**Story-telling robot for young children**

**Who and why**
- For children from three up who want stories without a screen, and parents who want no camera.
- A small standing figure with a head, body and arms. It plays stories and answers spoken questions. Nothing on it moves under power.

**Use**
- Fetches stories over home Wi-Fi and keeps at least 50 hours of them for use offline.
- The child can switch it on, set the loudness, play or pause, go forward or back, and ask a question. It listens only when asked.
- The controls should look like part of the figure, not like a keypad.
- Play and pause must work with one finger while it stands.

**Targets**
- 100,000 a year.
- At most 155 mm high, 100 mm wide and 90 mm deep; at most 180 g.
- Four hours of play on a charge; a full charge overnight.
- Stands on a surface tilted 10 degrees, any way round.

**Must fit**
- The household's Micro-USB B leads, 5 V. The plug's grip is up to 10.6 x 8.5 mm.

**Safety and surroundings**
- Abuse loads: 90 N of pull (as in EN 71-1) or push on any part a child can grip, and a twist of 0.34 N m (as in EN 71-1) on any part that turns.
- The battery can be reached only with a tool.
- Indoors, with dust and crumbs. It needn't survive washing.

**Look**
- Our red and white, with a few accents. Colours mustn't rub or chip off.

**Cost**
- At most 12 US dollars ex works, for a shelf price near 40.
- We pay for the tools and own them, and may move them to another contract factory. Each extra tool needs a reason, and assembly should need only common equipment.

# The design

**1. What a child's hand does to a light toy**

At about 160 g the toy weighs 1.6 N. A key that doesn't fire by accident needs about 3.5 N. Pushed sideways at head height, 95 mm up, the toy tips at 1.6 x 20 / 95 = 0.3 N. So any sideways key needs a second hand on the toy, and only a downward key works while it stands.

- Cap, pressed down: play or pause.
- Two ears: forward and back.
- Chest button, held down: talk.
- Tail knob: on, off and loudness.

Touch pads would save the moving keys, but a child who holds the head would set them off.

The abuse loads, 90 N and 0.34 N m, size the stops, pins and pegs.

**2. One shell from crown to sole**

The figure is 140 mm high, 90.6 mm over the ears and 79 mm deep. Its head is 85.6 mm wide and takes speaker and main board.

A separate head would need a neck joint. A 90 N pull at the crown, 86 mm above the neck, makes 7.7 N m, or about 250 N on each side of a neck 31 mm wide. It would also need more tools. So head and trunk are one moulding in front and one behind.

The seam runs through ears, cap and arms. A left and right split would run through the face. With a front and rear split, the closing shells trap ears, cap and arms without screws of their own.

**3. Red and white without paint**

Painting needs masks, and paint chips. The red shirt is therefore two ABS covers, 1.5 mm thick, in a recess of the white shells. Four pegs hold each cover, heat-staked inside. The yellow stars are staked into the ears in the same way. Moulded colour costs less per toy than masked painting, which suits the cost aim and repays the extra tools at this volume.

**4. Weight low and forward**

- **Speaker:** 40 mm across, in the back of the head. In the belly's rear it would meet the potentiometer of the tail.
- **Main board:** 46 mm wide, while the belly has 43 mm inside. It lies behind the face and balances the speaker.
- **Cell:** four hours at an estimated 0.6 W need 2.4 Wh. A lithium pouch of 3.7 V x 0.8 Ah gives 3.0 Wh and measures 10 x 25 x 37 mm. Three rechargeable AAA cells hold as much, but are 31.5 mm wide against 25.1 mm between the sole's screw wells, and would add about 20 g.

The pouch stands upright in the belly, 4 mm above the floor. In the head, some 70 mm higher, its 17 g would raise the centre of mass by 17 x 70 / 160 = 7 mm.

**5. Keys that click early and stop hard**

Each key carries a silicone plug that presses a 6 mm tactile switch. It clicks after 0.05 free + 0.27 in the plug + 0.25 stroke = 0.57 mm. The stop comes at 1.25 mm. The click lies under half the travel, so a key pressed at one edge still works.

At the stop the plug is squeezed by 0.95 mm. At 13 N/mm that is 12 N, perhaps 18 N as silicone stiffens. The rest of a 90 N push goes into the shell's ribs, or through the chest button's legs into its board. A rigid stem would put all 90 N on the switch.

Ears and cap face three ways, so each has its own small board, slid into slots of the ribs.

**6. A tail that can't be twisted apart**

The knob sits on the 6 mm D shaft of a potentiometer with a switch, so one bought part gives on, off and loudness. The potentiometer turns 300 degrees. A lug on the knob meets a tooth of the shell after 290, 5 degrees inside each end. A 0.34 N m twist puts 0.34 / 0.00525 = 65 N on the lug, not on the potentiometer.

The knob's flange runs between a ledge of the rear shell and a collar of the rear shirt. Of a 90 N pull, the lower two shirt pegs take 90 x 24 / 30 = 72 N. At 1.8 mm across, that is 14 MPa.

**7. Arms as handles**

Children will lift the toy by an arm. Each arm has two tabs through the seam, hung on pins of the front shell whose tips lie in sockets of the rear shell. A 90 N pull at the hand puts 90 x 32 / 27 = 107 N on the lower tab. Its section beside the eye is (7.6 - 3.7) x 1.8 = 7.0 mm², so 15 MPa. One moulding serves both sides.

**8. Charging through the sole**

The power board stands upright behind the cell and carries both potentiometer and Micro-USB socket, so the socket faces down. The sole's opening is 11 x 8.9 mm and guides the plug's grip with 0.2 mm a side. The price is that the toy charges lying down.

**9. Sound out, dust out**

The grille has 217 holes of 1 mm. The inner 127 lead to the cone; the outer two rings only complete the pattern. A cloth keeps dust out, and a foam ring seals the speaker's rim. The microphone sits in a silicone sleeve in the chest, about 75 mm from the speaker.

**How the pieces are made**

- Shells, shirts, arms, keys, stars, knob, speaker clamp and cell tray: injection-moulded ABS. It takes heat stakes and tapping screws. At 100,000 a year, moulds pay.
- Shells: drawn forward and rearward with 0.6 degrees of draft, and a slide under the sole. Walls are about 2.2 mm in the head and 2 mm in the hips.
- Key plugs and microphone sleeve: pressed silicone.
- Cloth, foams and cell shield: die-cut.
- Boards: FR4, one design for all three of ears and cap.
- Bought: speaker, cell, microphone, potentiometer, switches, sockets, plugs, card and tapping screws.

**Wires**

- Eight cross the neck: switched supply, ground, 3.3 V, loudness, talk, lamp and the microphone's pair.
- Five join chest and power board, and three come from the cell.
- Pairs serve the speaker and each ear and cap board.
- The speaker's lead is 170 mm long, so it plugs in with the shells side by side. Its slack lies in a coil.

**Order of assembly**

1. Stake the stars into the ears and the front shirt onto its shell. Lay the knob in the rear shell and stake the rear shirt over it.
2. Fit cloth, foam ring, speaker and clamp in the rear shell.
3. Lay the front shell on its face. Drop in chest button and chest board.
4. Add the tray with its cell, hang the arms, then screw power board and tray down with three screws.
5. Screw in the main board, slide in the key boards and plug the leads.
6. Slide ears and cap under their hooks.
7. Plug in the speaker, turn knob and shaft to off, close the shells and drive six screws from behind.

For service, the same six screws open the shells, and three more free the power board and the cell's tray.

**Check against the brief**

- Size: met, 140 x 90.6 x 79 mm against 155 x 100 x 90 mm.
- Mass: about 160 g estimated; to be weighed.
- Four hours: 2.96 Wh / 0.6 W = 4.9 h at full capacity; the draw is to be tested, down to the 3.45 V at which the player sleeps.
- Overnight charge: met, 0.8 Ah / 0.25 A = 3.2 h plus the taper.
- Offline stories: met, 8 GB holds about 139 hours at 128 kbit/s, against 50.
- Wi-Fi and spoken answers: the boards' chips, radio included, aren't drawn and have yet to be chosen and placed; reception and answers are to be tested.
- No screen, camera or motor: met, none is fitted.
- Controls: met, all five functions, each on a feature of the figure. It listens while the chest button is held.
- One-finger play: met for a press straight down. The sole reaches 22.5 mm to front and rear, as far as the cap. With 14.5 mm, the cap's edges would overhang it by 8 mm. Pressed at its rear edge, the cap pivots on its front flange and clicks at 3.5 x 23.5 / 46 = 1.8 N; the toy would tip at 1.6 x 13.3 / 8 = 2.7 N. The cap's rounded corners still overhang by about 2.8 mm, so a hard press there can tip the toy, but only from 1.6 x 20.5 / 2.8 = 12 N, over three times the switch's 3.5 N. A slanting press stays open: 3.5 N on the cap's middle tips the toy sideways from a lean of about 12 degrees, where 3.5 x sin 12° x 140 = (3.5 x cos 12° + 1.6) x 20.2. If children press at more of a slant, the switch must be lighter or the sole wider.
- Tilt of 10 degrees: met by estimate. With the centre of mass estimated 66 mm up and 1.2 mm behind the middle, it tips first to the side, at about atan(20.2 / 66) = 17 degrees. On a sole reaching 14.5 mm back it would tip backward at atan(13.3 / 66) = 11 degrees.
- Abuse loads: to be tested. The sections worked above and for the pieces see about 20 MPa or less, before stress peaks at holes and corners.
- Battery behind a tool: met, six screws.
- Lead: met, 11 x 8.9 mm for a grip of 10.6 x 8.5 mm, with the toy lying down.
- Dust: to be tested. The charging window has no plug, since a child could tear one off.
- Colours: met, moulded in.
- Cost: not costed; parts and labour must be summed against the 12 US dollars before tools are ordered. Fixed neck, moulded colours, staking and shared arm, ear and board designs serve it.
- Tools: twelve ABS and two silicone moulds, and five cutting dies. The extra moulds, for shirts and stars, replace paint.
- Common equipment: met, with screwdrivers, soldering and crimping tools, and a staking press.

Two more weak spots: ears and chest button need a hand on the toy, and faint sink may show where bosses meet the shell at a slant. The first mouldings will tell whether those bosses need thinner roots.

design.py (build123d, millimetres) builds the pieces and their assembly, and ends with product, the parts list, where each made piece names the folder of its shop programs. Its other words: bodies: what moves as one, the first standing still; joins: how the copies of a body hold; joints: a tree, each at 0 in the pose drawn; holds_by: the pair that keeps a setting, or hand, or load; stops: copies that meet at the end of a range; followers: pushed along until they touch; cables: drawn only; order: each copy with the way it comes from, and how far; show: about six seconds of the product at work; bends: pressed aside as the other moves; yearly: how many are made in a year; spec: the ratings, loads, sizes and flows of such a product. Part 1 of 2:

FILE: design.py
"""Story-telling robot: a moulded figure with a speaker in its head, four keys and a tail knob. It faces +y; its seam lies in y = 0."""

import functools
import math

from build123d import *


FRONT, REAR = 1, -1
SIDES = (1, -1)
DRAFT = 0.6
TAPER = math.tan(math.radians(DRAFT))
ON_FLOOR = (Align.CENTER, Align.CENTER, Align.MIN)
HANGING = (Align.CENTER, Align.CENTER, Align.MAX)
CLEAR = 45  # a depth that lies outside every shell
LEAD, WIDE_LEAD = 0.4, 1  # lead-in chamfers: on pins, sockets and lip; on the slots that take the key boards

# Head
HEAD_D, HEAD_DEEP, HEAD_Z = 85.6, 79, 95
HEAD_WALL = 2.2
LIP_T, LIP_H, LIP_PLAY = 1, 1.5, 0.1  # lip and rebate of the seam
LIP_ARCS = ((29, 55), (125, 151), (209, 248), (292, 331))  # between ears, cap and neck
GATE_D, GATE_CIRCLE, GATE_ANGLES = 3, 73, {FRONT: 320, REAR: 220}  # the post through which each shell is filled
GRILLE_RINGS, GRILLE_D, GRILLE_HOLE = 8, 42.8, 1

# Trunk: height, half width, half depth; the sole reaches as far to front and rear as the cap, so that a press on the cap's edge doesn't tip the toy
TRUNK = ((0, 20.2, 22.5), (2, 21.4, 23.3), (5, 22.8, 23.9), (9, 24, 24.5), (13, 24.7, 24.9), (18, 25, 25.2),
         (24, 24.7, 24.8), (31, 23.5, 23.3), (39, 21.4, 20.3), (46, 19.1, 17.1), (54, 15.7, 12.7), (60, 12.7, 9))
BELLY = ((1, 17.4, 11.6), (5, 19.4, 17), (9, 20.7, 20), (13, 21.3, 21.4), (18, 21.6, 21.8), (24, 21.3, 21.4),
         (31, 20, 19.8), (39, 17.9, 16.6), (46, 15.5, 13.3), (53, 12.4, 9.4), (57, 11.6, 8.5), (60, 11.5, 8.4))  # the room inside
SOLE_T, HIP_WALL, TRUNK_WALL = 2, 2, 1.8
GROOVE_W, GROOVE_H, GROOVE_DEEP = 0.9, 9, 0.6

# Shirt: its hem and neckline are arcs, given by half width, height at the side and height in the middle
HEM, NECKLINE = (24.8, 14.1, 11.2), (15.3, 54.4, 53.3)
SHIRT_T, SHIRT_PLAY, SEAM_GAP = 1.5, 0.1, 0.1
SHIRT_PEGS = ((11.5, 15, 16.6), (6.5, 45, 11.3))  # x, z and depth of the seat
PEG_D, PEG_HOLE, PEG_SEAT, STAKE_D, STAKE_H = 1.8, 2, 4.6, 3, 0.8  # heat stakes

# Arms: a drop turned about a leaning axis; length along it and radius
ARM_ROOT, ARM_LEAN = (13.2, 55), 17
ARM = ((1.2, 3.7), (7, 6.6), (12, 8.4), (16, 9.5), (20.5, 10.2), (24.5, 10.3), (28.5, 9.9), (32, 8.6), (35.3, 5.5), (37.1, 0))
ARM_WALL, ARM_PLAY = 1.8, 0.15
ARM_TABS = ((5, 5.6, 2.8), (32, 7.6, 3.4))  # place along the axis, width and pin; the lower one takes a pull at the hand
TAB_T, TAB_EYE, TAB_REACH = 1.8, 3.9, 3.5  # thickness, eye inside the axis, and how far the pins reach over the seam
SILL_RELIEF = (0.5, 1.5)  # the wall curves inward under the lower tab: its window goes so much deeper over this height

# Screws
WELL_D, WELL_CIRCLE, WELL_ANGLES = 5.3, 72, (46, 134, 247, 293)
BASE_WELL = (16.5, 7.2)
WELL_WALL, WELL_FLOOR, SPIGOT, SPIGOT_PLAY = 1.3, 2.8, 1, 0.2
SHELL_SCREW, SHELL_BOSS, SHELL_PILOT = (2.3, 8), 4.8, 1.8
SHORT_SCREW, LONG_SCREW, BOSS, PILOT, SCREW_HOLE = (2, 6), (2, 10), 4.2, 1.6, 2.2
RIB_T, CORE_DEEP = 1.25, 14  # ribs, and the cores of the trunk's bosses

# Keys: the backs of their flanges lie EAR_BACK and CAP_BACK from the head's centre
KEY_GAP, KEY_FREE, KEY_STROKE, KEY_STOP = 0.25, 0.05, 0.25, 1.25
# A silicone pusher, 60 Shore A and 13 N/mm, lies between each key and its 3.5 N switch. The switch clicks after 0.57, under half of KEY_STOP,
# so a key pressed at its edge still works. At KEY_STOP the key lands on its ribs or legs, and the switch bears about 18 N however hard the push.
PUSHER_D, PUSHER_L, PUSHER_SQUEEZE, PRONG_H = 4.2, 3.9, 0.3, 1.5
FLANGE_T, FLANGE_W, FLANGE_PLAY, KEY_WALL = 1.2, 2, 0.05, 1.8
STEM_W, STEM_T = 6.4, 1.2
KEY_RIB_X, KEY_RIB_T, KEY_RIB_UNDER, KEY_HOOK_L = 8, 0.9, 3.2, 8  # the ribs are thin, so that they leave no sink on the skin
KEY_BAY = KEY_RIB_X - KEY_RIB_T / 2 - 0.35  # half the width that goes between a key's ribs
EAR_D, EAR_Z, EAR_TOP, EAR_DOME, EAR_EDGE = 30.6, 94.5, 45.3, 58, 2.6
EAR_BACK, EAR_CEILING, EAR_LUG, EAR_LUG_H = 34.4, 41.7, 12, 2.9
STAR_TIP, STAR_VALLEY, STAR_TIP_R, STAR_VALLEY_R = 13.4, 6.6, 2.7, 2.4  # the sharp star, and its roundings
STAR_FLOOR, STAR_PLAY, STAR_PEG = 43.1, 0.1, 5
CAP_W, CAP_L, CAP_SIDE_R, CAP_END_R, CAP_CORNER = 40, 45, 100, 50, 12
CAP_PROUD, CAP_EDGE = 2.2, 1.4
CAP_BACK, CAP_TAIL, CAP_RELIEF = 28.6, 24, 2  # from CAP_RELIEF ahead of the seam rearward its flange is only CAP_TAIL wide, clear of the screw wells in all its play

# Chest button, microphone and tail
CONTROL_Z, MIC_Z, MIC_HOLE = 21, 37, 1.5
BUTTON_D, BUTTON_FACE, BUTTON_DISH = 11.5, 24.1, 0.7
BUTTON_SEAT, COLLAR_T, BUTTON_LUG, BUTTON_LUG_H = 19.2, 1.3, 1.6, 2.2
BOOT_D, BOOT_H, BOOT_SQUEEZE, MIC_SEAT, MIC_ROOM, MIC_DUCT = 8.2, 2.5, 0.2, 3.3, 5, 2
KNOB_D, KNOB_BASE, KNOB_DOME, KNOB_TIP, KNOB_GAP = 12.7, 24, 7.4, 31, 0.3
FLUTES, FLUTE_D, FLUTE_FROM, FLUTE_TO = 6, 1.9, (6, 26.3), (2.6, 30.7)  # radius and depth at each end of a flute
DIMPLE_D, DIMPLE_DEEP = 3.4, 0.5
# The knob's flange runs between the shirt's collar and a ledge of the shell, which take pull and push; it is free along the shaft.
KNOB_SEAT, KNOB_PLAY, KNOB_FLANGE, KNOB_LEDGE_T = 21.7, 0.2, 15.7, 2
KNOB_TURN, KNOB_LUG, KNOB_LUG_R = 290, 35, (4.2, 6.3)  # the lug meets its stop 5 degrees inside each end of the potentiometer's 300
KNOB_GATE_FLAT = 0.6  # how far the gate is sunk in the flange's rim, so that its stub clears the cup
BORE_PLAY, BORE_FREE = 0.04, 0.6  # round the shaft, and beyond its end, its shoulder and its bush

# Speaker, behind the grille
SPEAKER_D, SPEAKER_H, SPEAKER_RIM, SPEAKER_RIM_H, SPEAKER_SHEET = 40, 5.5, 2.6, 0.7, 0.5
SPEAKER_TRAY, SPEAKER_FLOOR, SPEAKER_CUP, SPEAKER_VENT = 3, 32.6, 17, 3.5
SEAT_D, SEAT_Y, SEAT_RING, SEAT_H, SEAT_OPEN = 40.3, 32, 44.4, 4.2, 35
CLOTH_T, GASKET_T, GASKET_W, GASKET_SQUEEZE = 0.5, 2, SPEAKER_RIM, 0.65  # the seal is drawn unsqueezed
SPEAKER_Y = SEAT_Y - CLOTH_T - GASKET_T + GASKET_SQUEEZE
CLAMP_X, CLAMP_Y, CLAMP_T = 26, 22.5, 2
LEAD_GRIP_W, LEAD_GRIP_SLOT, COIL_AT, COIL_R, COIL_PITCH = 9, 1, (8, 90), 10, 4  # the clamp's grip for the speaker's lead, and the coil that stows its slack
CLAMP_H = SPEAKER_Y - SPEAKER_RIM_H - SPEAKER_SHEET - CLAMP_Y

# Cell and tray. The cell lies between two foam cushions, and has 1.9 to swell before its shield meets the flat back of the chest board.
CELL_T, CELL_W, CELL_L, CELL_BOARD, CELL_ROOM = 10, 25, 37, 4, 0.5
CELL_BEVEL = 2.6  # the sole's screw wells are bevelled at 45 degrees from this far behind the seam, clear of the pouch
CUSHION_W, CUSHION_L, CUSHION_T, CUSHION_X = 18, 8, 2, 2.5  # the upper one lies beside the cell's leads
CELL_Z = SOLE_T + 0.1 + CUSHION_T
CELL_MIDDLE = CELL_Z + CELL_L / 2
TRAY_Y, TRAY_T, TRAY_END_H, TRAY_Z, TRAY_FOOT_W, TRAY_RIB_X, STANDOFF_D = -2.5, 1.3, 10, (12.5, 31), 21, 7.5, 4.6
PAD_W, PAD_L, PAD_R, PAD_T = 19, 22, 2, 1
SHIELD_W, SHIELD_L, SHIELD_T = 24, 36, 0.75

USB_W, USB_T, USB_L, USB_Z = 7.5, 2.6, 5, 6.3
USB_LEG, USB_SLOT, USB_PEG, USB_PEG_HOLE = (3.5, 2.15), (1.3, 0.6), (2.5, 4.85), 0.85  # its four legs through the board: x and distance from the mouth
PORT_W, PORT_L, PORT_R, PORT_DEEP, PORT_WINDOW, PORT_WALL, PORT_RIB_X = 11, 8.9, 0.6, 5.1, (7.3, 2.3), 1, 2.2

# Boards; sockets are ways, x, y and turn
BOARD_T = 1.6
MAIN_Y, CHEST_Y, POWER_Y = 21.2, 11.2, -6.1  # their undersides
MAIN_OUTLINE = ((23, 17), (-23, 17), (-23, -20), (-17, -26), (-10, -30), (10, -30), (17, -26), (23, -20))
MAIN_SCREWS = ((19.5, 13.5), (-19.5, 13.5), (14, -22.5), (-14, -22.5))
MAIN_SOCKETS = {"neck": (8, 0, -26.8, 180), "right ear": (2, 18, 0, 270), "left ear": (2, -18, 0, 90), "cap": (2, -18, 6.5, 90), "speaker": (2, 18, -8, 0)}
CARD_AT = (-10, -11.5)
POWER_OUTLINE = ((11.5, 6.9), (11.5, 11), (13.1, 12.6), (19.4, 12.6), (19.4, 19.2), (14, 21.3), (14, 33.5), (6.6, 41), (3.3, 44), (3.3, 49.8))  # one half
POWER_SCREWS = ((16.7, 16), (-16.7, 16), (0, 47))
POWER_SOCKETS = {"neck": (8, 0, 36, 180), "chest": (5, 5.7, 29.9, 90), "cell": (3, -8.8, 29, 180)}
CHEST_OUTLINE = ((10, 8), (14.2, 13), (14.2, 31), (6, 41.5), (-6, 41.5), (-14.2, 31), (-14.2, 29), (-16.5, 26.8), (-16.5, 18.8), (-14.2, 18.8), (-14.2, 13), (-10, 8))
CHEST_PEGS, CHEST_PEG_D, CHEST_REST = ((9, 27.5), (-9, 27.5)), 2, (13.3, 19, 29)  # the tray's walls hold it down on two rests: their x, lower and upper end
CHEST_WIRES = tuple((-15.3, 20 + 1.5 * k) for k in range(5))
KEY_BOARD_W, KEY_WINGS, KEY_TONGUE, KEY_BOARD_PLAY = 22, {FRONT: 11, REAR: 5}, 14, 0.1  # the deep slots of the front shell hold it upright alone
KEY_WIRES = ((-1, 8.5), (1, 8.5))
WIRE_HOLE, WIRE_D, CELL_WIRE_D = 0.6, 0.8, 1

# Bought electric parts
SWITCH_W, SWITCH_H, SWITCH_BODY_H, SWITCH_BUTTON, SWITCH_PY, SWITCH_LEG, SWITCH_SPAN = 6, 5, 3.5, 3.5, 4.5, 0.7, 9
MIC_D, MIC_H, MIC_FELT, MIC_PORT, MIC_PITCH, MIC_PAD, MIC_PAD_T, MIC_PIN_D, MIC_PIN_L = 6, 2.7, 4.4, 0.8, 2.54, 1.3, 0.2, 0.4, 2
POT_W, POT_L, POT_H, POT_BUSH, POT_BUSH_L, POT_SHAFT, POT_FLAT, POT_FLAT_L, POT_END = 9.5, 10, 9, 7, 3, 6, 4.5, 7, 20
POT_PINS = ((-2.5, -7.5), (0, -7.5), (2.5, -7.5), (-2.5, 6.3), (2.5, 6.3))  # track, wiper, track; the switch
POT_LUGS, POT_PIN_HOLE, POT_LUG_HOLE, PIN_L = ((-4.8, 0), (4.8, 0)), 1.1, 2.1, 2.3
PITCH, SOCKET_T, SOCKET_FLOOR, SOCKET_DEEP, SOCKET_HOLE, PLUG_T, PLUG_L = 1.25, 3.2, 1.2, 3, 0.5, 2.2, 4.5
CARD_W, CARD_L, CARD_T, HOLDER_W, HOLDER_L, HOLDER_H = 11, 15, 1, 13.6, 14.5, 1.9

HEAD_R = HEAD_D / 2
BED = SHIRT_T + SHIRT_PLAY  # how far the shell is sunk under shirt and arms
KEY_BOARD_DOWN = SWITCH_H + KEY_FREE + BOARD_T  # from a key's flange to its board's underside
CHEST_TOP = CHEST_Y + BOARD_T
POWER_TOP = POWER_Y - BOARD_T
BUTTON_BACK = BUTTON_SEAT - FLANGE_PLAY - FLANGE_T
KNOB_BACK = KNOB_SEAT - KNOB_PLAY - FLANGE_T
KNOB_LEDGE = KNOB_BACK - KNOB_PLAY
KNOB_STOP = (360 - KNOB_TURN - KNOB_LUG) / 2  # half the angle of the stop
USB_Y = POWER_TOP - USB_T / 2

# x, z and the way to the nearest wall of each screw that closes the shells
WELLS = [(WELL_CIRCLE / 2 * math.cos(math.radians(a)), HEAD_Z + WELL_CIRCLE / 2 * math.sin(math.radians(a)), a) for a in WELL_ANGLES]
BASE_WELLS = [(s * BASE_WELL[0], BASE_WELL[1], 90 - s * 100) for s in SIDES]
RIGHT_KEY, LEFT_KEY, TOP_KEY = (Location((0, 0, z), (0, turn, 0)) for z, turn in ((EAR_Z, 90), (EAR_Z, -90), (HEAD_Z, 0)))
RIGHT_ARM = Location((ARM_ROOT[0], 0, ARM_ROOT[1]), (0, -ARM_LEAN, 0))
ARM_PLACES = (RIGHT_ARM, Rot(0, 0, 180) * RIGHT_ARM)


def facing(side, y, z=0, x=0):
    """A place at depth y whose z points to that side and whose y points up."""
    return Plane((x, y, z), x_dir=(-side, 0, 0), z_dir=(0, side, 0)).location


def pin(x, z, d, tip, root, taper=TAPER, lead=0):
    """A round boss or hole along y, d across at its tip and drafted toward its root; lead: a chamfer on its tip."""
    length = abs(root - tip)
    plane = Plane((x, tip, z), x_dir=(0, 0, -1), z_dir=(0, root - tip, 0))
    body = Solid.make_cone(d / 2, d / 2 + length * taper, length, plane) if taper else Solid.make_cylinder(d / 2, length, plane)
    return body.chamfer(lead, None, body.faces().sort_by_distance(plane.origin)[0].edges()) if lead else body


def seat(x, z, d, floor, mouth):
    """A round socket along y with a lead-in at its mouth."""
    out = math.copysign(1, mouth - floor)
    return [pin(x, z, d, floor, mouth + out), pin(x, z, d, mouth - out * LEAD, mouth + out * 0.1, 1)]


def pilot(x, z, d, mouth, depth):
    """A drafted core hole for a tapping screw, d across where the thread bites; depth runs along y."""
    return pin(x, z, d - 2 * (abs(depth) - 3) * TAPER, mouth + depth, mouth - math.copysign(1, depth))


def blade(x0, x1, z0, z1, tip, root, taper=TAPER):
    """A rib or slot along y, x0 to x1 by z0 to z1 at its tip and drafted toward its root."""
    grow = abs(root - tip) * taper
    first, more = (0, grow) if root > tip else (grow, -grow)
    wide, high = x1 - x0 + 2 * first, z1 - z0 + 2 * first
    return Solid.make_wedge(wide, abs(root - tip), high, -more, -more, wide + more, high + more, Plane((x0 - first, min(tip, root), z0 - first)))


def web(x, z, way, thick, tip, root):
    """A rib from a boss to the wall."""
    return Location((x, 0, z), (0, -way, 0)) * blade(0, 9, -thick / 2, thick / 2, tip, root)


def ball(face_d, sag):
    """The radius of a dish."""
    return (face_d ** 2 / 4 + sag ** 2) / (2 * sag)


# The skin

@functools.cache
def head(inset=0):
    """An oval turned about the line from grille to face."""
    wide, deep, turns = HEAD_R - inset, HEAD_DEEP / 2 - inset, [math.radians(15 * k) for k in range(13)]
    with BuildPart() as body:
        with BuildSketch(Plane((0, 0, HEAD_Z), x_dir=(0, 0, -1), z_dir=(1, 0, 0))):
            with BuildLine():
                meridian = Spline(*[(wide * math.sin(t), -deep * math.cos(t)) for t in turns], tangents=((1, 0), (-1, 0)), tangent_scalars=(1, 1))
                Line(meridian @ 1, meridian @ 0)
            make_face()
        revolve(axis=Axis((0, 0, HEAD_Z), (0, 1, 0)))
    return body.part


@functools.cache
def trunk(side, inset=0, rows=TRUNK):
    """Oval sections lofted upward, smooth on that side."""
    course = Edge.make_spline([Vector(wide, deep, z) for z, wide, deep in rows])
    with BuildPart() as body:
        for k in range(19):
            at, way = course @ (k / 18), course % (k / 18)
            wide, deep = at.X - inset * math.hypot(1, way.X / way.Z), at.Y - inset * math.hypot(1, way.Y / way.Z)
            with BuildSketch(Plane.XY.offset(at.Z)):
                turns = [math.radians(18 * n - 90 * side) for n in range(20)]
                add(Face(Wire([Edge.make_spline([Vector(wide * math.cos(t), deep * math.sin(t)) for t in turns], periodic=True, parameters=list(range(21)))])))
        loft()
    return body.part


@functools.cache
def band(side, gap=0):
    """What lies between hem and neckline on that side, drafted."""
    with BuildPart() as body:
        for y in (-1, CLEAR):
            ends = []
            with BuildSketch(Plane.XZ.offset(-side * y)):
                with BuildLine():
                    for (wide, edge, middle), way in ((HEM, -1), (NECKLINE, 1)):
                        r, low = ball(2 * wide, edge - middle), middle + way * (gap + y * TAPER)
                        x = HEM[0] + 3
                        ends.append(ThreePointArc((-x, low + r - math.sqrt(r * r - x * x)), (0, low), (x, low + r - math.sqrt(r * r - x * x))))
                    for end in (0, 1):
                        Line(ends[0] @ end, ends[1] @ end)
                make_face()
        loft(ruled=True)
    return body.part


@functools.cache
def drop(inset=0, top=ARM[0][0], arc=360):
    """An arm's body, hanging down its own z from the shoulder; top: where it is cut off."""
    ways = [Vector(0.55, -1).normalized(), Vector(-1, 0)]
    course = Edge.make_spline([Vector(r, -s) for s, r in ARM], tangents=ways, scale=False)
    points = [course @ (k / 12) + (course % (k / 12)).cross(Vector(0, 0, 1)) * inset for k in range(13)]
    first = points[0] - ways[0] * (top + points[0].Y) / ways[0].Y
    with BuildPart() as body:
        with BuildSketch(Plane.XZ.rotated((0, 0, -arc / 2))):
            with BuildLine():
                Spline(first, *[p for p in points if p.Y < -top - 1], tangents=ways, tangent_scalars=(1, 1))
                Polyline(points[-1], (0, 0.2 - top), first)
            make_face()
        revolve(axis=Axis.Z, revolution_arc=arc)
    return body.part


def flanks(side, depth):
    """What lies outside the flats under the arms, depth below the arms' rims."""
    return [place * blade(-depth, 20, -CLEAR, 10, -side * s, side * s * CLEAR) for place, s in zip(ARM_PLACES, SIDES)]


def arm_rooms():
    """What the shirt leaves free for the arms."""
    return [place * drop(-ARM_PLAY, -1) for place in ARM_PLACES]


def cap_prism(grow, low, high, taper=0):
    """The cap's outline from low to high above its flange's back: four shallow arcs and round corners."""
    with BuildPart() as body:
        for z in (low, high) if taper else (low,):
            more = grow - (z - low) * taper
            with BuildSketch(Plane.XY.offset(z)) as outline:
                Rectangle(2 * CAP_W, 2 * CAP_L)
                for turn, radius, across in ((0, CAP_SIDE_R, CAP_W), (90, CAP_END_R, CAP_L), (180, CAP_SIDE_R, CAP_W), (270, CAP_END_R, CAP_L)):
                    with Locations(Rot(0, 0, turn) * Pos(radius - across / 2, 0)):
                        Circle(radius + more, mode=Mode.INTERSECT)
                fillet(outline.vertices(), CAP_CORNER + more)
        if taper:
            loft(ruled=True)
        else:
            extrude(amount=high - low)
    return body.part


def half(side):
    """All that lies on that side of the seam."""
    return Solid.make_box(4 * CLEAR, 2 * CLEAR, 5 * CLEAR, Plane((-2 * CLEAR, (side - 1) * CLEAR, -CLEAR)))


@functools.cache
def shell_skin(side):
    """One half of head and trunk, solid, sunk where shirt and arms lie."""
    with BuildPart() as bed:
        add(band(side, SEAM_GAP))
        add(trunk(side, BED) - flanks(side, SHIRT_PLAY), mode=Mode.SUBTRACT)
    with BuildPart() as skin:
        add(trunk(side))
        add(half(side), mode=Mode.INTERSECT)
        add(bed.part, mode=Mode.SUBTRACT)
        if side == FRONT:  # the groove between the legs
            add(blade(-GROOVE_W / 2, GROOVE_W / 2, -1, GROOVE_H, 10, CLEAR) - trunk(side, GROOVE_DEEP), mode=Mode.SUBTRACT)
        add(head() & half(side))
    return skin.part


@functools.cache
def shell_room(side):
    with BuildPart() as hips:  # under the hem the room steps out with the skin
        add(trunk(side, HIP_WALL))
        split(bisect_by=Plane.XY.offset(CONTROL_Z), keep=Keep.BOTTOM)
        add(Pos(0, -side / 2) * half(side), mode=Mode.INTERSECT)
        add(band(side, SEAM_GAP + TRUNK_WALL), mode=Mode.SUBTRACT)
    with BuildPart() as room:
        add(trunk(side, 0, BELLY))
        add(hips.part)
        split(bisect_by=Plane((0, 0, SOLE_T), z_dir=(0, -side * TAPER, 1)))
        add(flanks(side, SHIRT_PLAY + TRUNK_WALL), mode=Mode.SUBTRACT)
        add(head(HEAD_WALL))
    return room.part


@functools.cache
def trunk_middle(side):
    return trunk(side, -TRUNK_WALL / 2, BELLY) - flanks(side, SHIRT_PLAY + TRUNK_WALL / 2)


def in_head(part):
    """Ends ribs and bosses in the middle of the head's wall."""
    return part & head(HEAD_WALL / 2)


def in_trunk(part, side):
    return part & trunk_middle(side)


def in_hips(part, side):
    return part & trunk(side, HIP_WALL / 2)


def head_inside(x, z):
    """The depth of the head's inner face."""
    return (HEAD_DEEP / 2 - HEAD_WALL) * math.sqrt(1 - (math.hypot(x, z - HEAD_Z) / (HEAD_R - HEAD_WALL)) ** 2)


def seam_arcs(inner, outer, y0, y1, more=0, lead=0):
    """Strips along the head's seam."""
    with BuildPart() as strips:
        for start, end in LIP_ARCS:
            with BuildSketch(Location((0, 0, HEAD_Z), (0, more - start, 0))) as section:
                with Locations((inner, y0)):
                    Rectangle(outer - inner, y1 - y0, align=Align.MIN)
                if lead:
                    chamfer(section.vertices().sort_by_distance((outer, y1))[0], lead)
            revolve(axis=Axis((0, 0, HEAD_Z), (0, -1, 0)), revolution_arc=end - start + 2 * more)
    return strips.part


def seam_lip():
    return seam_arcs(HEAD_R - HEAD_WALL + LIP_PLAY, HEAD_R - HEAD_WALL + LIP_PLAY + LIP_T, -0.5, LIP_H, lead=LEAD)


def seam_windows(side):
    """The openings that straddle the seam: ears, cap and the arms' tabs; the front's rebate."""
    cuts = [key * Solid.make_cylinder(EAR_D / 2 + KEY_GAP, 12, Plane.XY.offset(EAR_BACK + FLANGE_T / 2)) for key in (RIGHT_KEY, LEFT_KEY)]
    cuts.append(TOP_KEY * Pos(0, 0, CAP_BACK) * cap_prism(KEY_GAP, FLANGE_T / 2, 20))
    thick, deep = TAB_T + 2 * ARM_PLAY, SHIRT_PLAY + TRUNK_WALL + ARM_PLAY
    cuts += [place * Solid.make_box(deep + 1, thick, w + 2 * ARM_PLAY, Plane((-deep, -thick / 2, -s - w / 2 - ARM_PLAY))) for place in ARM_PLACES for s, w, _ in ARM_TABS]
    (s, w, _), (more, high) = ARM_TABS[-1], SILL_RELIEF
    cuts += [place * Solid.make_box(deep + more, thick, high, Plane((-deep - more, -thick / 2, -s - w / 2 - ARM_PLAY))) for place in ARM_PLACES]
    if side == FRONT:
        cuts += seam_arcs(HEAD_R - HEAD_WALL - 0.5, HEAD_R - HEAD_WALL + LIP_T + 2 * LIP_PLAY, -1, LIP_H + 2 * LIP_PLAY, 1).solids()
    return cuts


def key_ribs(side):
    """Two ribs for each key: a notch holds its flange and ends its travel, a slot takes its board. In front, two hooks hold the flange at the seam."""
    ear = EAR_BACK, math.sqrt((EAR_D / 2 + FLANGE_W) ** 2 - KEY_BAY ** 2) + KEY_GAP, EAR_D / 2
    cap = CAP_BACK, CAP_L / 2 + FLANGE_W, CAP_W / 2
    found = []
    for key, (back, reach, across) in ((RIGHT_KEY, ear), (LEFT_KEY, ear), (TOP_KEY, cap)):
        board, wide, over = back - KEY_BOARD_DOWN, 2 * KEY_RIB_X, back + FLANGE_T + FLANGE_PLAY
        slot = -wide, wide, board, board + BOARD_T + KEY_BOARD_PLAY
        with BuildPart() as ribs:
            for s in SIDES:
                add(blade(s * KEY_RIB_X - KEY_RIB_T / 2, s * KEY_RIB_X + KEY_RIB_T / 2, board - KEY_RIB_UNDER, CLEAR, side * SEAM_GAP, side * CLEAR, 0.9 * TAPER))
            add(blade(-wide, wide, back - KEY_STOP, over, side * reach, -side), mode=Mode.SUBTRACT)
            add(blade(*slot, side * (KEY_WINGS[side] + KEY_GAP), -side), mode=Mode.SUBTRACT)
            add(blade(*slot, side * (SEAM_GAP + WIDE_LEAD), 0, 1), mode=Mode.SUBTRACT)
            if side == FRONT:
                hook = across + KEY_GAP + 0.15 + KEY_RIB_T / 2
                add([blade(s * hook - KEY_RIB_T / 2, s * hook + KEY_RIB_T / 2, over + KEY_HOOK_L * TAPER, CLEAR, SEAM_GAP, CLEAR) for s in SIDES])
        found += (key * ribs.part).solids()
    return found


def gate(side):
    """x, z and depth of the gate post's tip, level with whatever else stands furthest over the seam."""
    way = math.radians(GATE_ANGLES[side])
    return GATE_CIRCLE / 2 * math.cos(way), HEAD_Z + GATE_CIRCLE / 2 * math.sin(way), -TAB_REACH if side == FRONT else LIP_H


def gate_post(side):
    """Keeps the gate's stub off the sole and the skin."""
    x, z, tip = gate(side)
    return [pin(x, z, GATE_D, tip, side * CLEAR), web(x, z, GATE_ANGLES[side], RIB_T, side * (LIP_H + 0.5), side * CLEAR)]


def shirt_pegs():
    return [(s * x, z, deep) for x, z, deep in SHIRT_PEGS for s in SIDES]


def arm_pins():
    """x, z and diameter of the pin in each tab."""
    eyes = [((place * Pos(-TAB_EYE, 0, -s)).position, d) for place in ARM_PLACES for s, _, d in ARM_TABS]
    return [(at.X, at.Z, d) for at, d in eyes]


@functools.cache
def front_fittings():
    """What stands inside the front shell."""
    with BuildPart() as upper:
        add([*key_ribs(FRONT), *gate_post(FRONT)])
        # the bosses are cored down to the wall
        for x, z, way in WELLS:
            add([pin(x, z, SHELL_BOSS, -SPIGOT, CLEAR, lead=LEAD), web(x, z, way, RIB_T, LIP_H + 0.5, CLEAR)])
            add(pilot(x, z, SHELL_PILOT, -SPIGOT, head_inside(x, z) - 1), mode=Mode.SUBTRACT)
        for x, y in MAIN_SCREWS:
            add(pin(x, HEAD_Z + y, BOSS, MAIN_Y, CLEAR))
            add(pilot(x, HEAD_Z + y, PILOT, MAIN_Y, head_inside(x, HEAD_Z + y) - MAIN_Y), mode=Mode.SUBTRACT)
    with BuildPart() as base:
        for x, z, way in BASE_WELLS:
            add([pin(x, z, SHELL_BOSS, -SPIGOT, CLEAR, lead=LEAD), web(x, z, way, RIB_T, 0.5, CLEAR)])
            add(pilot(x, z, SHELL_PILOT, -SPIGOT, CORE_DEEP + 1), mode=Mode.SUBTRACT)
    with BuildPart() as lower:
        for x, z in POWER_SCREWS:
            add(pin(x, z, BOSS, TRAY_Y, CLEAR))
            if x:
                add(web(x, z, 0 if x > 0 else 180, RIB_T, 0.5, CLEAR))
            add(pilot(x, z, PILOT, TRAY_Y, 11), mode=Mode.SUBTRACT)
        # two pegs and two rests for the chest board
        add([pin(x, z, CHEST_PEG_D, CHEST_Y + 0.1, CLEAR, lead=LEAD) for x, z in CHEST_PEGS])
        x, low, high = CHEST_REST
        add([blade(s * x - RIB_T / 2, s * x + RIB_T / 2, low, high, CHEST_TOP, CLEAR) for s in SIDES])
        # the button's collar, with a notch for its lug
        add(pin(0, CONTROL_Z, BUTTON_D + 2 * KEY_GAP + 2 * COLLAR_T, BUTTON_SEAT, CLEAR))
        add(blade(-BUTTON_LUG / 2 - 0.15, BUTTON_LUG / 2 + 0.15, CONTROL_Z - BUTTON_D / 2 - 2, CONTROL_Z, BUTTON_SEAT + BUTTON_LUG_H + 0.1, 0), mode=Mode.SUBTRACT)
        # the microphone's socket
        add(pin(0, MIC_Z, BOOT_D + 2 * RIB_T, CHEST_TOP + 0.3, CLEAR))
        add([pin(0, MIC_Z, BOOT_D - BOOT_SQUEEZE, CHEST_TOP + MIC_SEAT, 0), pin(0, MIC_Z, MIC_ROOM, CLEAR / 2, 0)], mode=Mode.SUBTRACT)
        # a post and a pin for each tab of the arms
        for x, z, d in arm_pins():
            shoulder, post = TAB_T / 2 + ARM_PLAY + 0.05, d / 2 + 0.15
            add(Location((x, 0, z), (0, -ARM_LEAN if x > 0 else ARM_LEAN - 180, 0)) * blade(-post, 9, -post, post, shoulder, CLEAR))
            add(pin(x, z, d, -TAB_REACH, shoulder + 1, lead=LEAD))
        add([pin(x, z, PEG_SEAT, deep, CLEAR) for x, z, deep in shirt_pegs()])
    return [*in_head(upper.part).solids(), *in_trunk(lower.part, FRONT).solids(), *in_hips(base.part, FRONT).solids()]


def front_holes():
    return [pin(0, CONTROL_Z, BUTTON_D + 2 * KEY_GAP, BUTTON_SEAT - 1, CLEAR), pin(0, MIC_Z, MIC_DUCT, CHEST_TOP + MIC_SEAT - 1, CLEAR),
            *[pin(x, z, PEG_HOLE, deep - 0.5, CLEAR) for x, z, deep in shirt_pegs()]]


def sector(inner, outer, start, end, z0, z1):
    """A piece of a ring about z."""
    with BuildPart() as piece:
        with BuildSketch(Plane.XZ.rotated((0, 0, start))):
            Polygon((inner, z0), (outer, z0), (outer, z1), (inner, z1), align=None)
        revolve(axis=Axis.Z, revolution_arc=end - start)
    return piece.part


@functools.cache
def rear_fittings():
    """What stands inside the rear shell."""
    def wells(places):
        with BuildPart() as tubes:
            for x, z, way in places:
                add([pin(x, z, WELL_D + 2 * WELL_WALL, 0, -CLEAR), web(x, z, way, WELL_D, -0.2, -CLEAR)])
                add([*seat(x, z, SHELL_BOSS + SPIGOT_PLAY, -SPIGOT, 0), pin(x, z, SHELL_SCREW[0] + 0.2, -WELL_FLOOR - 1, 1, 0)], mode=Mode.SUBTRACT)
        return tubes.part

    with BuildPart() as upper:
        add(key_ribs(REAR))
        add(pin(0, HEAD_Z, SEAT_RING, SEAT_H - SEAT_Y, -CLEAR))  # the speaker's ring and ledge
        add([pin(0, HEAD_Z, SEAT_D, -SEAT_Y, 0), pin(0, HEAD_Z, SEAT_OPEN, -CLEAR - 1, 0)], mode=Mode.SUBTRACT)
        for s in SIDES:
            add(pin(s * CLAMP_X, HEAD_Z, BOSS, -CLAMP_Y, -CLEAR))
            add(pilot(s * CLAMP_X, HEAD_Z, PILOT, -CLAMP_Y, CLAMP_Y - head_inside(CLAMP_X, HEAD_Z)), mode=Mode.SUBTRACT)
        add([wells(WELLS), *gate_post(REAR)])
    with BuildPart() as base:
        # a hood over the plug's grip, and two ribs that hold the socket down on its board
        wide, tip = PORT_W / 2 + PORT_WALL, TRAY_Y - TRAY_T - 0.1
        add(blade(-wide - PORT_WALL, wide + PORT_WALL, 0, PORT_DEEP + PORT_WALL, tip, -CLEAR))
        add(blade(-wide, wide, -1, PORT_DEEP, tip, -CLEAR, -TAPER), mode=Mode.SUBTRACT)
        add([blade(s * PORT_RIB_X - PORT_WALL / 2, s * PORT_RIB_X + PORT_WALL / 2, PORT_DEEP + PORT_WALL / 2, USB_Z + USB_L - 1, POWER_TOP - USB_T - 0.1, -CLEAR) for s in SIDES])
        add(wells(BASE_WELLS) - blade(-CELL_W / 2, CELL_W / 2, CELL_Z, CELL_Z + CELL_L, -CELL_BEVEL, 1, 1))
    with BuildPart() as lower:
        # the knob's cup: its ledge takes a push, and a tooth of the ledge stops the lug
        floor, (inner, outer), stop = KNOB_LEDGE - KNOB_LEDGE_T, KNOB_LUG_R, KNOB_STOP - 0.2
        add(pin(0, CONTROL_Z, KNOB_FLANGE + 2 * KNOB_PLAY + 2 * RIB_T, -floor, -CLEAR))
        add(pin(0, CONTROL_Z, 2 * (outer + KNOB_GAP), -KNOB_BACK, 0), mode=Mode.SUBTRACT)
        add(facing(REAR, 0, CONTROL_Z) * sector(inner, outer + 1, 270 - stop, 270 + stop, floor, KNOB_SEAT))
        # a socket for the tip of each arm pin, cored down to the wall
        for x, z, d in arm_pins():
            mouth = -TAB_T / 2 - ARM_PLAY - 0.05
            add(pin(x, z, d + SPIGOT_PLAY + 2 * RIB_T, mouth, -CLEAR))
            add(seat(x, z, d + SPIGOT_PLAY - 2 * (CORE_DEEP - TAB_REACH) * TAPER, -CORE_DEEP, mouth), mode=Mode.SUBTRACT)
        add([pin(x, z, PEG_SEAT, -deep, -CLEAR) for x, z, deep in shirt_pegs()])
    return [*in_head(upper.part).solids(), *in_trunk(lower.part, REAR).solids(), *in_hips(base.part, REAR).solids()]


def rear_holes():
    return [*[pin(x, z, WELL_D, -WELL_FLOOR, -CLEAR) for x, z, _ in WELLS + BASE_WELLS],
            pin(0, CONTROL_Z, KNOB_FLANGE + 2 * KNOB_PLAY, -KNOB_LEDGE, -CLEAR), *[pin(x, z, PEG_HOLE, 0.5 - deep, -CLEAR) for x, z, deep in shirt_pegs()]]


def grille():
    """A hole in the middle and rings of 6, 12 and so on; the last ring ends blind in the speaker's ring rib."""
    places = [(GRILLE_D / 2 * ring / GRILLE_RINGS, math.radians(60 * k / max(ring, 1))) for ring in range(GRILLE_RINGS + 1) for k in range(max(6 * ring, 1))]
    return [pin(r * math.cos(a), HEAD_Z + r * math.sin(a), GRILLE_HOLE, 0.1 - SEAT_Y, -CLEAR, 0) for r, a in places]


def port():
    """An opening that holds the grip of a Micro-USB B plug, 10.6 x 8.5, against side loads, and a window in the hood for its 6.85 x 1.8 nose."""
    with BuildPart() as body:
        for size, top in (((PORT_W, PORT_L), SOLE_T), (PORT_WINDOW, PORT_DEEP + PORT_WALL)):
            with BuildSketch(Plane.XY.offset(-1)):
                with Locations((0, USB_Y)):
                    RectangleRounded(*size, PORT_R)
            extrude(amount=top + 1.3)
    return body.part


# Moulded pieces

def make_front_shell():
    with BuildPart() as shell:
        add(shell_skin(FRONT))
        add(shell_room(FRONT), mode=Mode.SUBTRACT)
        add(front_fittings())
        add(front_holes(), mode=Mode.SUBTRACT)
        add(seam_windows(FRONT), mode=Mode.SUBTRACT)
    return shell.part


def make_rear_shell():
    with BuildPart() as shell:
        add(shell_skin(REAR))
        add(shell_room(REAR), mode=Mode.SUBTRACT)
        add(seam_lip())
        add(rear_fittings())
        add(seam_windows(REAR), mode=Mode.SUBTRACT)
        add(port(), mode=Mode.SUBTRACT)
        add(rear_holes(), mode=Mode.SUBTRACT)
        add(grille(), mode=Mode.SUBTRACT)
    return shell.part


def stake_length():
    """How far a peg stands out before it is staked."""
    return STAKE_H * (STAKE_D / PEG_D) ** 2


def shirt_inside(side, staked):
    """A shirt half before its outside is shaped: edges, armholes, lining and pegs."""
    with BuildPart() as pegs:
        for x, z, deep in shirt_pegs():
            if staked:
                add([pin(x, z, PEG_D, side * deep, side * CLEAR), pin(x, z, STAKE_D, side * (deep - STAKE_H), side * deep, 0)])
            else:
                add(pin(x, z, PEG_D - 2 * stake_length() * TAPER, side * (deep - stake_length()), side * CLEAR, lead=LEAD))
        if side == REAR:  # the collar that keeps the knob in
            add(pin(0, CONTROL_Z, KNOB_FLANGE + KNOB_PLAY, -KNOB_SEAT, -CLEAR, lead=LEAD))
    with BuildPart() as inside:
        add(band(side))
        add(Pos(0, side * SEAM_GAP / 2) * half(side), mode=Mode.INTERSECT)
        add(trunk(side, SHIRT_T), mode=Mode.SUBTRACT)
        add(arm_rooms(), mode=Mode.SUBTRACT)
        add(pegs.part)
    return inside.part


def shirt_holes(side):
    if side == REAR:
        return [pin(0, CONTROL_Z, KNOB_D + 2 * KNOB_GAP, -KNOB_BASE + 3, -CLEAR)]
    mic_face = 20.5
    return [pin(0, CONTROL_Z, BUTTON_D + 2 * KEY_GAP, BUTTON_FACE - 3, BUTTON_FACE - 0.2, 0), pin(0, CONTROL_Z, BUTTON_D + 2 * KEY_GAP, BUTTON_FACE - 0.2, BUTTON_FACE + 3, 0.6),
            pin(0, MIC_Z, MIC_HOLE, mic_face - 3, mic_face, 0), pin(0, MIC_Z, MIC_HOLE, mic_face, mic_face + 3, 0.5)]


def shirt(side, staked):
    with BuildPart() as cover:
        add(shirt_inside(side, staked))
        add(trunk(side), mode=Mode.INTERSECT)
        add(shirt_holes(side), mode=Mode.SUBTRACT)
    return cover.part


def make_front_shirt(staked=True):
    return shirt(FRONT, staked)


def make_rear_shirt(staked=True):
    return shirt(REAR, staked)


def arm_eyes():
    return [pin(-TAB_EYE, -s, d + 2 * ARM_PLAY, -TAB_T, TAB_T, 0) for s, _, d in ARM_TABS]


def make_arm():
    with BuildPart() as tabs:  # two eyes that reach through the seam
        for s, wide, _ in ARM_TABS:
            add(Location((0, 0, -s), (0, 0, -90)) * blade(-TAB_T / 2, TAB_T / 2, -wide / 2, wide / 2, -TAB_EYE - wide / 2, ARM[5][1]))
            chamfer(tabs.edges().filter_by(Axis.Y).group_by(Axis.X)[0], 0.28 * wide)
        add(drop(ARM_WALL / 2, ARM[0][0] + 0.5) + Solid.make_box(8, 4, 35, Plane((-8, -2, -36))), mode=Mode.INTERSECT)
        add(arm_eyes(), mode=Mode.SUBTRACT)
    with BuildPart() as arm:
        add(drop(arc=180))
        add(drop(ARM_WALL, ARM[0][0] + ARM_WALL - 0.2), mode=Mode.SUBTRACT)
        add(tabs.part)
    return arm.part


def stem(foot, high):
    """A cross of two ribs, whose four prongs grip a pusher with its free end at the height foot."""
    floor = foot + PUSHER_L
    with BuildPart() as cross:
        for z in (floor - PRONG_H, high):
            grow = 2 * (z - floor + PRONG_H) * TAPER
            with BuildSketch(Plane.XY.offset(z)):
                Rectangle(STEM_W + grow, STEM_T + grow)
                Rectangle(STEM_T + grow, STEM_W + grow)
        loft(ruled=True)
        add([Rot(90, 0, 0) * cut for cut in seat(0, 0, PUSHER_D - PUSHER_SQUEEZE, floor, floor - PRONG_H)], mode=Mode.SUBTRACT)
    return cross.part


def make_cap():
    centre = Pos(0, 0, -HEAD_Z - CAP_BACK)
    with BuildPart() as flange:
        add(cap_prism(FLANGE_W, 0, FLANGE_T))
        chamfer(flange.edges().group_by(Axis.Z)[-1], LEAD)
        with Locations((0, CAP_RELIEF)), GridLocations(CAP_TAIL + CAP_W, 0, 2, 1):
            Box(CAP_W, CAP_L, 3 * FLANGE_T, align=(Align.CENTER, Align.MAX, Align.CENTER), mode=Mode.SUBTRACT)
    with BuildPart() as cap:
        add(cap_prism(0, 0, 20, 2 * TAPER))
        add(centre * head(-CAP_PROUD), mode=Mode.INTERSECT)
        fillet(cap.faces().filter_by(GeomType.REVOLUTION)[0].edges(), CAP_EDGE)
        add(flange.part)
        add(cap_prism(-KEY_WALL, -1, 20, 2 * TAPER) & centre * head(2 - CAP_PROUD), mode=Mode.SUBTRACT)
        add(stem(0, HEAD_R + CAP_PROUD - CAP_BACK - 1))
    return cap.part


def star_outline(grow=0):
    with BuildSketch() as star:
        corners = [Vector(0, STAR_VALLEY if k % 2 else STAR_TIP).rotate(Axis.Z, 36 * k) for k in range(10)]
        Polygon(*corners, align=None)
        fillet(star.vertices().filter_by(lambda v: Vector(v).length > STAR_TIP - 0.1), STAR_TIP_R)
        fillet(star.vertices().filter_by(lambda v: Vector(v).length < STAR_VALLEY + 0.01), STAR_VALLEY_R)
        if grow:
            offset(amount=grow)
    return star.sketch


def make_ear():
    r, top, ceiling = EAR_D / 2, EAR_TOP - EAR_BACK, EAR_CEILING - EAR_BACK
    with BuildPart() as ear:
        with BuildSketch(Plane.XZ) as section:
            rim = r - top * TAPER
            shoulder = top - EAR_DOME + math.sqrt(EAR_DOME ** 2 - rim ** 2)
            with BuildLine():
                Polyline((0, top), (0, ceiling), (r - KEY_WALL - ceiling * TAPER, ceiling), (r - KEY_WALL, 0), (r + FLANGE_W, 0), (r + FLANGE_W, FLANGE_T), (r, FLANGE_T), (rim, shoulder))
                RadiusArc((0, top), (rim, shoulder), EAR_DOME)
            make_face()
            fillet(section.vertices().sort_by_distance((rim, shoulder))[0], EAR_EDGE)
            fillet(section.vertices().sort_by_distance((r - KEY_WALL, ceiling))[0], 1)
            chamfer(section.vertices().sort_by_distance((r + FLANGE_W, FLANGE_T))[0], LEAD)
        revolve(axis=Axis.Z)
        extrude(Pos(0, 0, STAR_FLOOR - EAR_BACK) * star_outline(STAR_PLAY), amount=5, dir=(0, 0, 1), mode=Mode.SUBTRACT)
        with Locations((0, STAR_PEG), (0, -STAR_PEG)):
            Cylinder(PEG_HOLE / 2, top, align=ON_FLOOR, mode=Mode.SUBTRACT)
        add(stem(0, ceiling))
        # four lugs between the shell's ribs keep the star upright
        last = math.degrees(math.asin(KEY_BAY / r))
        add([sector(r - KEY_WALL + 0.2, r, start, start + EAR_LUG, -EAR_LUG_H, 0) for way in (0, 180) for start in (way - last, way + last - EAR_LUG)])
    return ear.part


def make_star(staked=True):
    top, under = EAR_TOP - STAR_FLOOR, STAR_FLOOR - EAR_CEILING
    with BuildPart() as star:
        extrude(star_outline(), amount=top + 1, dir=(0, 0, 1))
        with Locations(Location((0, 0, top - EAR_DOME), (90, 0, 0)) * Rot(0, 0, -90)):
            Sphere(EAR_DOME, rotation=(0, 0, 0), mode=Mode.INTERSECT)
        with Locations((0, STAR_PEG), (0, -STAR_PEG)):
            Cylinder(PEG_D / 2, under + (0 if staked else stake_length()), align=HANGING)
            if staked:
                with Locations((0, 0, -under)):
                    Cylinder(STAKE_D / 2, STAKE_H, align=HANGING)
    return star.part


def make_chest_button():
    """Its face is thin enough for the lamp behind it to glow through."""
    r, top = BUTTON_D / 2, BUTTON_FACE - BUTTON_BACK
    foot = CHEST_TOP + SWITCH_H + KEY_FREE - BUTTON_BACK
    bore, ceiling, rim = r - COLLAR_T, foot + PUSHER_L, r - top * TAPER
    with BuildPart() as button:
        with BuildSketch(Plane.XZ) as section:
            with BuildLine():
                Polyline((0, top - BUTTON_DISH), (0, ceiling), (bore - ceiling * TAPER, ceiling), (bore, 0), (r + FLANGE_T, 0), (r + FLANGE_T, FLANGE_T), (r, FLANGE_T), (rim, top))
                RadiusArc((0, top - BUTTON_DISH), (rim, top), -ball(2 * rim, BUTTON_DISH))
            make_face()
            fillet(section.vertices().sort_by_distance((rim, top))[0], 0.3)
        revolve(axis=Axis.Z)
        add(stem(foot, ceiling + 0.5))
        with Locations((0, -r, FLANGE_T)):  # the lug that keeps it from turning
            Box(BUTTON_LUG, 2, BUTTON_LUG_H, align=ON_FLOOR)
        for s in SIDES:  # two legs land on the chest board and end its travel
            with BuildSketch():
                with Locations((s * r, 0)):
                    Rectangle(1.6, 3)
            extrude(amount=CHEST_TOP + KEY_STOP - BUTTON_BACK, taper=DRAFT)
    return button.part


def d_bore(play):
    with BuildSketch() as bore:
        Circle(POT_SHAFT / 2 + play)
        with Locations((0, POT_FLAT - POT_SHAFT / 2 + play)):
            Rectangle(POT_SHAFT, POT_SHAFT, align=(Align.CENTER, Align.MIN), mode=Mode.SUBTRACT)
    return bore.sketch


def make_tail_knob():
    r, base, tip = KNOB_D / 2, KNOB_BASE - KNOB_BACK, KNOB_TIP - KNOB_BACK
    bore_end = POT_END - POWER_TOP - KNOB_BACK + BORE_FREE
    flat_from = bore_end - POT_FLAT_L
    with BuildPart() as knob:
        with BuildSketch(Plane.XZ):
            with BuildLine():
                dome = EllipticalCenterArc((0, base), r - base * TAPER, KNOB_DOME, 0, arc_size=math.degrees(math.asin((tip - base) / KNOB_DOME)))
                Polyline(dome @ 1, (0, tip), (0, 0), (KNOB_FLANGE / 2, 0), (KNOB_FLANGE / 2, FLANGE_T), (r, FLANGE_T), dome @ 0)
            make_face()
        revolve(axis=Axis.Z)
        with Locations((KNOB_FLANGE / 2 - KNOB_GATE_FLAT, 0)):  # the flat for the gate
            Box(FLANGE_W, KNOB_D, 3 * FLANGE_T, align=(Align.MIN, Align.CENTER, Align.CENTER), mode=Mode.SUBTRACT)
        with Locations((0, 0, tip - DIMPLE_DEEP + ball(DIMPLE_D, DIMPLE_DEEP))):
            Sphere(ball(DIMPLE_D, DIMPLE_DEEP), mode=Mode.SUBTRACT)
        start, end = (Vector(radius, 0, depth - KNOB_BACK) for radius, depth in (FLUTE_FROM, FLUTE_TO))
        way = (end - start).normalized()
        middle = (start + end) / 2 + Vector(way.Z, 0, -way.X) * FLUTE_D / 2
        with PolarLocations(0, FLUTES, start_angle=30):
            with Locations(Plane(middle, x_dir=(way.Z, 0, -way.X), z_dir=way)):
                Cylinder(FLUTE_D / 2, 9, mode=Mode.SUBTRACT)
        # a funnel for the shaft, and the bore for a 6 mm D shaft, 4.5 over its flat
        Cone(POT_BUSH / 2 + 0.4, POT_BUSH / 2, flat_from, align=ON_FLOOR, mode=Mode.SUBTRACT)
        for z, play in ((flat_from, LEAD), (flat_from + WIDE_LEAD, BORE_PLAY + POT_FLAT_L * TAPER), (bore_end, BORE_PLAY)):  # a lead-in, then the seat
            with BuildSketch(Plane.XY.offset(z)):
                add(d_bore(play))
        loft(ruled=True, mode=Mode.SUBTRACT)
        with BuildSketch():  # cored out behind the flat
            with Locations((0, POT_BUSH / 2)):
                SlotOverall(3.6, 1.3)
        extrude(amount=flat_from + 4, taper=1, mode=Mode.SUBTRACT)
        add(sector(*KNOB_LUG_R, 270 - KNOB_STOP - KNOB_LUG, 270 - KNOB_STOP, -KNOB_LEDGE_T, 0))  # the lug that meets the stop
    return knob.part

def make_speaker_clamp():
    """A ring that presses the speaker's rim, with a slotted tongue that grips its lead."""
    r, grip = SPEAKER_D / 2, SPEAKER_PADS[0][1]
    with BuildPart() as clamp:
        with BuildSketch(Plane.XY.offset(-CLAMP_T)) as plate:
            Circle(r)
            SlotCenterToCenter(2 * CLAMP_X, 6)
            fillet(plate.vertices().filter_by(lambda v: r - 1 < abs(v.X) < r + 1 and abs(v.Y) > 1), 2)
            Circle(r - 2, mode=Mode.SUBTRACT)
            with Locations((0, grip + 2.5)):
                RectangleRounded(LEAD_GRIP_W, r + grip + 1.5, 1, align=(Align.CENTER, Align.MAX))
            with Locations((LEAD_GRIP_W / 4, grip)):
                SlotOverall(LEAD_GRIP_W + 1, LEAD_GRIP_SLOT, mode=Mode.SUBTRACT)
            with GridLocations(2 * CLAMP_X, 0, 2, 1):
                Circle(SCREW_HOLE / 2 + 0.1, mode=Mode.SUBTRACT)
        extrude(amount=CLAMP_T)
        with BuildSketch(Plane.XZ):
            Polygon((r - 2, 0), (r, 0), (r - CLAMP_H * TAPER, CLAMP_H - 0.3), (r - 0.4, CLAMP_H), (r - 2 + CLAMP_H * TAPER, CLAMP_H), align=None)
        revolve(axis=Axis.Z)
    return clamp.part


def make_cell_tray():
    """Holds the cell, clamps the chest board, and spaces and backs the power board; its foot closes the port's hood."""
    wide, (low, high), end = CELL_W / 2 + CELL_ROOM, TRAY_Z, CELL_Z + CELL_L + CUSHION_T
    standoff, rib_from = TRAY_Y - TRAY_T - POWER_Y, USB_Z + 1.5
    with BuildPart() as tray:
        with BuildSketch():
            for x, across, z0, z1 in ((0, TRAY_FOOT_W, SOLE_T + 0.6, CELL_Z + CELL_L - 2), (0, 2 * (wide + TRAY_T), low, high), (-CUSHION_X, CUSHION_W + 0.6, high, end + TRAY_T)):
                with Locations((x, (z0 + z1) / 2)):
                    RectangleRounded(across, z1 - z0 + 0.6, 0.25)
            with Locations((0, POWER_SCREWS[0][1])):
                SlotCenterToCenter(2 * POWER_SCREWS[0][0], STANDOFF_D + 0.6)
            SlotCenterPoint((0, end), POWER_SCREWS[2], STANDOFF_D + 0.6)
        extrude(amount=-TRAY_T)
        with BuildSketch():  # the side walls
            with GridLocations(2 * wide + TRAY_T, 0, 2, 1):
                with Locations((0, (low + high) / 2)):
                    Rectangle(TRAY_T, high - low)
        extrude(amount=CHEST_Y - TRAY_Y, taper=DRAFT)
        with BuildSketch():  # the end wall over the upper cushion
            with Locations((-CUSHION_X, end + TRAY_T / 2)):
                Rectangle(CUSHION_W, TRAY_T)
        extrude(amount=TRAY_END_H, taper=DRAFT)
        with Locations((TRAY_RIB_X, rib_from, -TRAY_T), (-TRAY_RIB_X, rib_from, -TRAY_T)):
            Box(PORT_WALL, CONTROL_Z + POT_L / 2 - rib_from, standoff, align=(Align.CENTER, Align.MIN, Align.MAX))
        with Locations(*[(x, y, -TRAY_T) for x, y in POWER_SCREWS]):
            Cone(STANDOFF_D / 2 - 0.05, STANDOFF_D / 2, standoff, align=HANGING)
            Cylinder(SCREW_HOLE / 2 + 0.05, 10, mode=Mode.SUBTRACT)
    return tray.part


def make_key_pusher():
    """A soft plug in a key's stem, which gives once the switch has bottomed."""
    with BuildPart() as pusher:
        Cylinder(PUSHER_D / 2, PUSHER_L, align=ON_FLOOR)
    return pusher.part


def make_microphone_boot():
    """A sleeve, squeezed 15% between the microphone and its socket."""
    r, bore = BOOT_D / 2, (MIC_D - BOOT_SQUEEZE) / 2
    with BuildPart() as boot:
        with BuildSketch(Plane.XZ):
            Polygon((bore, 0), (r, 0), (r, BOOT_H - 0.4), (r - 0.4, BOOT_H), (bore, BOOT_H), align=None)
        revolve(axis=Axis.Z)
    return boot.part


# Die-cut pieces

def make_dust_cloth():
    with BuildPart() as cloth:
        Cylinder(SPEAKER_D / 2, CLOTH_T, align=ON_FLOOR)
    return cloth.part


def make_speaker_seal():
    with BuildPart() as seal:
        Cylinder(SPEAKER_D / 2, GASKET_T, align=ON_FLOOR)
        Cylinder(SPEAKER_D / 2 - GASKET_W, GASKET_T, align=ON_FLOOR, mode=Mode.SUBTRACT)
    return seal.part


def make_cell_pad():
    with BuildPart() as pad:
        with BuildSketch():
            RectangleRounded(PAD_W, PAD_L, PAD_R)
        extrude(amount=PAD_T)
    return pad.part


def make_cell_cushion():
    with BuildPart() as cushion:
        with BuildSketch():
            RectangleRounded(CUSHION_W, CUSHION_L, PAD_R)
        extrude(amount=CUSHION_T)
    return cushion.part


def make_cell_shield():
    """Keeps the chest board's solder off the pouch."""
    with BuildPart() as shield:
        with BuildSketch():
            RectangleRounded(SHIELD_W, SHIELD_L, PAD_R)
        extrude(amount=SHIELD_T)
    return shield.part


# Boards

def contacts(ways):
    return [(k - (ways - 1) / 2) * PITCH for k in range(ways)]


def socket_place(socket):
    _, x, y, turn = socket
    return Location((x, y, BOARD_T), (0, 0, turn))


def socket_holes(sockets):
    return [((socket_place(s) * Pos(x, 0)).position.X, (socket_place(s) * Pos(x, 0)).position.Y, SOCKET_HOLE) for s in sockets.values() for x in contacts(s[0])]


def board(outline, holes, slots=()):
    with BuildPart() as plate:
        with BuildSketch() as shape:
            Polygon(*outline, align=None)
            fillet(shape.vertices(), 0.6)
            for x, y, d in holes:
                with Locations((x, y)):
                    Circle(d / 2, mode=Mode.SUBTRACT)
            for at in slots:
                with Locations(at):
                    SlotOverall(*USB_SLOT, rotation=90, mode=Mode.SUBTRACT)
        extrude(amount=BOARD_T)
    return plate.part


def make_main_board():
    return board(MAIN_OUTLINE, [*[(x, y, SCREW_HOLE) for x, y in MAIN_SCREWS], *socket_holes(MAIN_SOCKETS)])


def make_power_board():
    pot = [(x, CONTROL_Z + y, d) for places, d in ((POT_PINS, POT_PIN_HOLE), (POT_LUGS, POT_LUG_HOLE)) for x, y in places]
    holes = [*[(x, y, SCREW_HOLE) for x, y in POWER_SCREWS], *socket_holes(POWER_SOCKETS), *pot, *[(s * USB_PEG[0], USB_Z + USB_PEG[1], USB_PEG_HOLE) for s in SIDES]]
    return board([*POWER_OUTLINE, *[(-x, y) for x, y in POWER_OUTLINE[::-1]]], holes, slots=[(s * USB_LEG[0], USB_Z + USB_LEG[1]) for s in SIDES])


def make_chest_board():
    return board(CHEST_OUTLINE, [*[(x, y, SCREW_HOLE) for x, y in CHEST_PEGS], *[(x, y, WIRE_HOLE) for x, y in CHEST_WIRES], *[(s * MIC_PITCH / 2, MIC_Z, 2 * MIC_PIN_D) for s in SIDES]])


def make_key_board():
    """Its wings slide into the ribs' slots; its tongue lies between the front ribs."""
    edge = [(KEY_BOARD_W / 2, -KEY_WINGS[REAR]), (KEY_BOARD_W / 2, KEY_WINGS[FRONT]), (KEY_BAY, KEY_WINGS[FRONT]), (KEY_BAY, KEY_TONGUE)]
    return board([*edge, *[(-x, y) for x, y in edge[::-1]]], [(x, y, WIRE_HOLE) for x, y in KEY_WIRES])


# Bought parts

def make_screw(d, length):
    r = 0.95 * d
    with BuildPart() as screw:
        with BuildSketch(Plane.XZ):
            Polygon((0, -length), (0.1 * d, -length), (d / 2, 0.8 * d - length), (d / 2, 0), (r, 0), (r, 0.48 * d), (0.64 * d, 0.83 * d), (0, 0.83 * d), align=None)
        revolve(axis=Axis.Z)
        with Locations((0, 0, 0.83 * d)):  # the cross recess
            Box(d, 0.22 * d, 0.8 * d, mode=Mode.SUBTRACT)
            Box(0.22 * d, d, 0.8 * d, mode=Mode.SUBTRACT)
    return screw.part


def make_speaker_basket():
    a, b, g, t = SPEAKER_D / 2 - SPEAKER_RIM - 0.8, SPEAKER_FLOOR / 2, -SPEAKER_RIM_H, SPEAKER_SHEET
    with BuildPart() as basket:
        with BuildSketch(Plane.XZ):  # sheet, pressed to a tray with a flat rim
            with BuildLine():
                Polyline((0, -SPEAKER_TRAY), (b, -SPEAKER_TRAY), (a, g), (SPEAKER_D / 2, g), (SPEAKER_D / 2, g - t), (a + t, g - t), (b + 0.4, -SPEAKER_TRAY - t), (0, -SPEAKER_TRAY - t), close=True)
            make_face()
        revolve(axis=Axis.Z)
        with PolarLocations((SPEAKER_CUP + SPEAKER_FLOOR) / 4, 6):
            Cylinder(SPEAKER_VENT / 2, 100, mode=Mode.SUBTRACT)
        with Locations((0, 0, -SPEAKER_H)):
            Cylinder(SPEAKER_CUP / 2, SPEAKER_H - SPEAKER_TRAY, align=ON_FLOOR)  # the magnet in its cup
        fillet(basket.edges().group_by(Axis.Z)[0], 0.5)
    return basket.part


def make_speaker_cone():
    a, g, c = SPEAKER_D / 2 - SPEAKER_RIM, -SPEAKER_RIM_H, SPEAKER_CUP * 0.36
    roll, low = 0.07 * SPEAKER_D, -SPEAKER_TRAY + 0.6
    with BuildPart() as cone:
        with BuildSketch(Plane.XZ):  # rim, roll, cone and dome
            with BuildLine():
                for up in (0, 0.25):
                    Line((a - 0.02, g + up), (a - 0.8, g + up))
                    ThreePointArc((a - 0.8, g + up), (a - 0.8 - roll / 2, g + up + 0.1 * roll), (a - 0.8 - roll, g + up))
                    Line((a - 0.8 - roll, g + up), (c, low + up))
                    ThreePointArc((c, low + up), (c / 2, low + up + 0.19 * c), (0, low + up + 0.25 * c))
                Line((a - 0.02, g), (a - 0.02, g + 0.25))
                Line((0, low + 0.25 * c), (0, low + 0.25 * c + 0.25))
            make_face()
        revolve(axis=Axis.Z)
    return cone.part
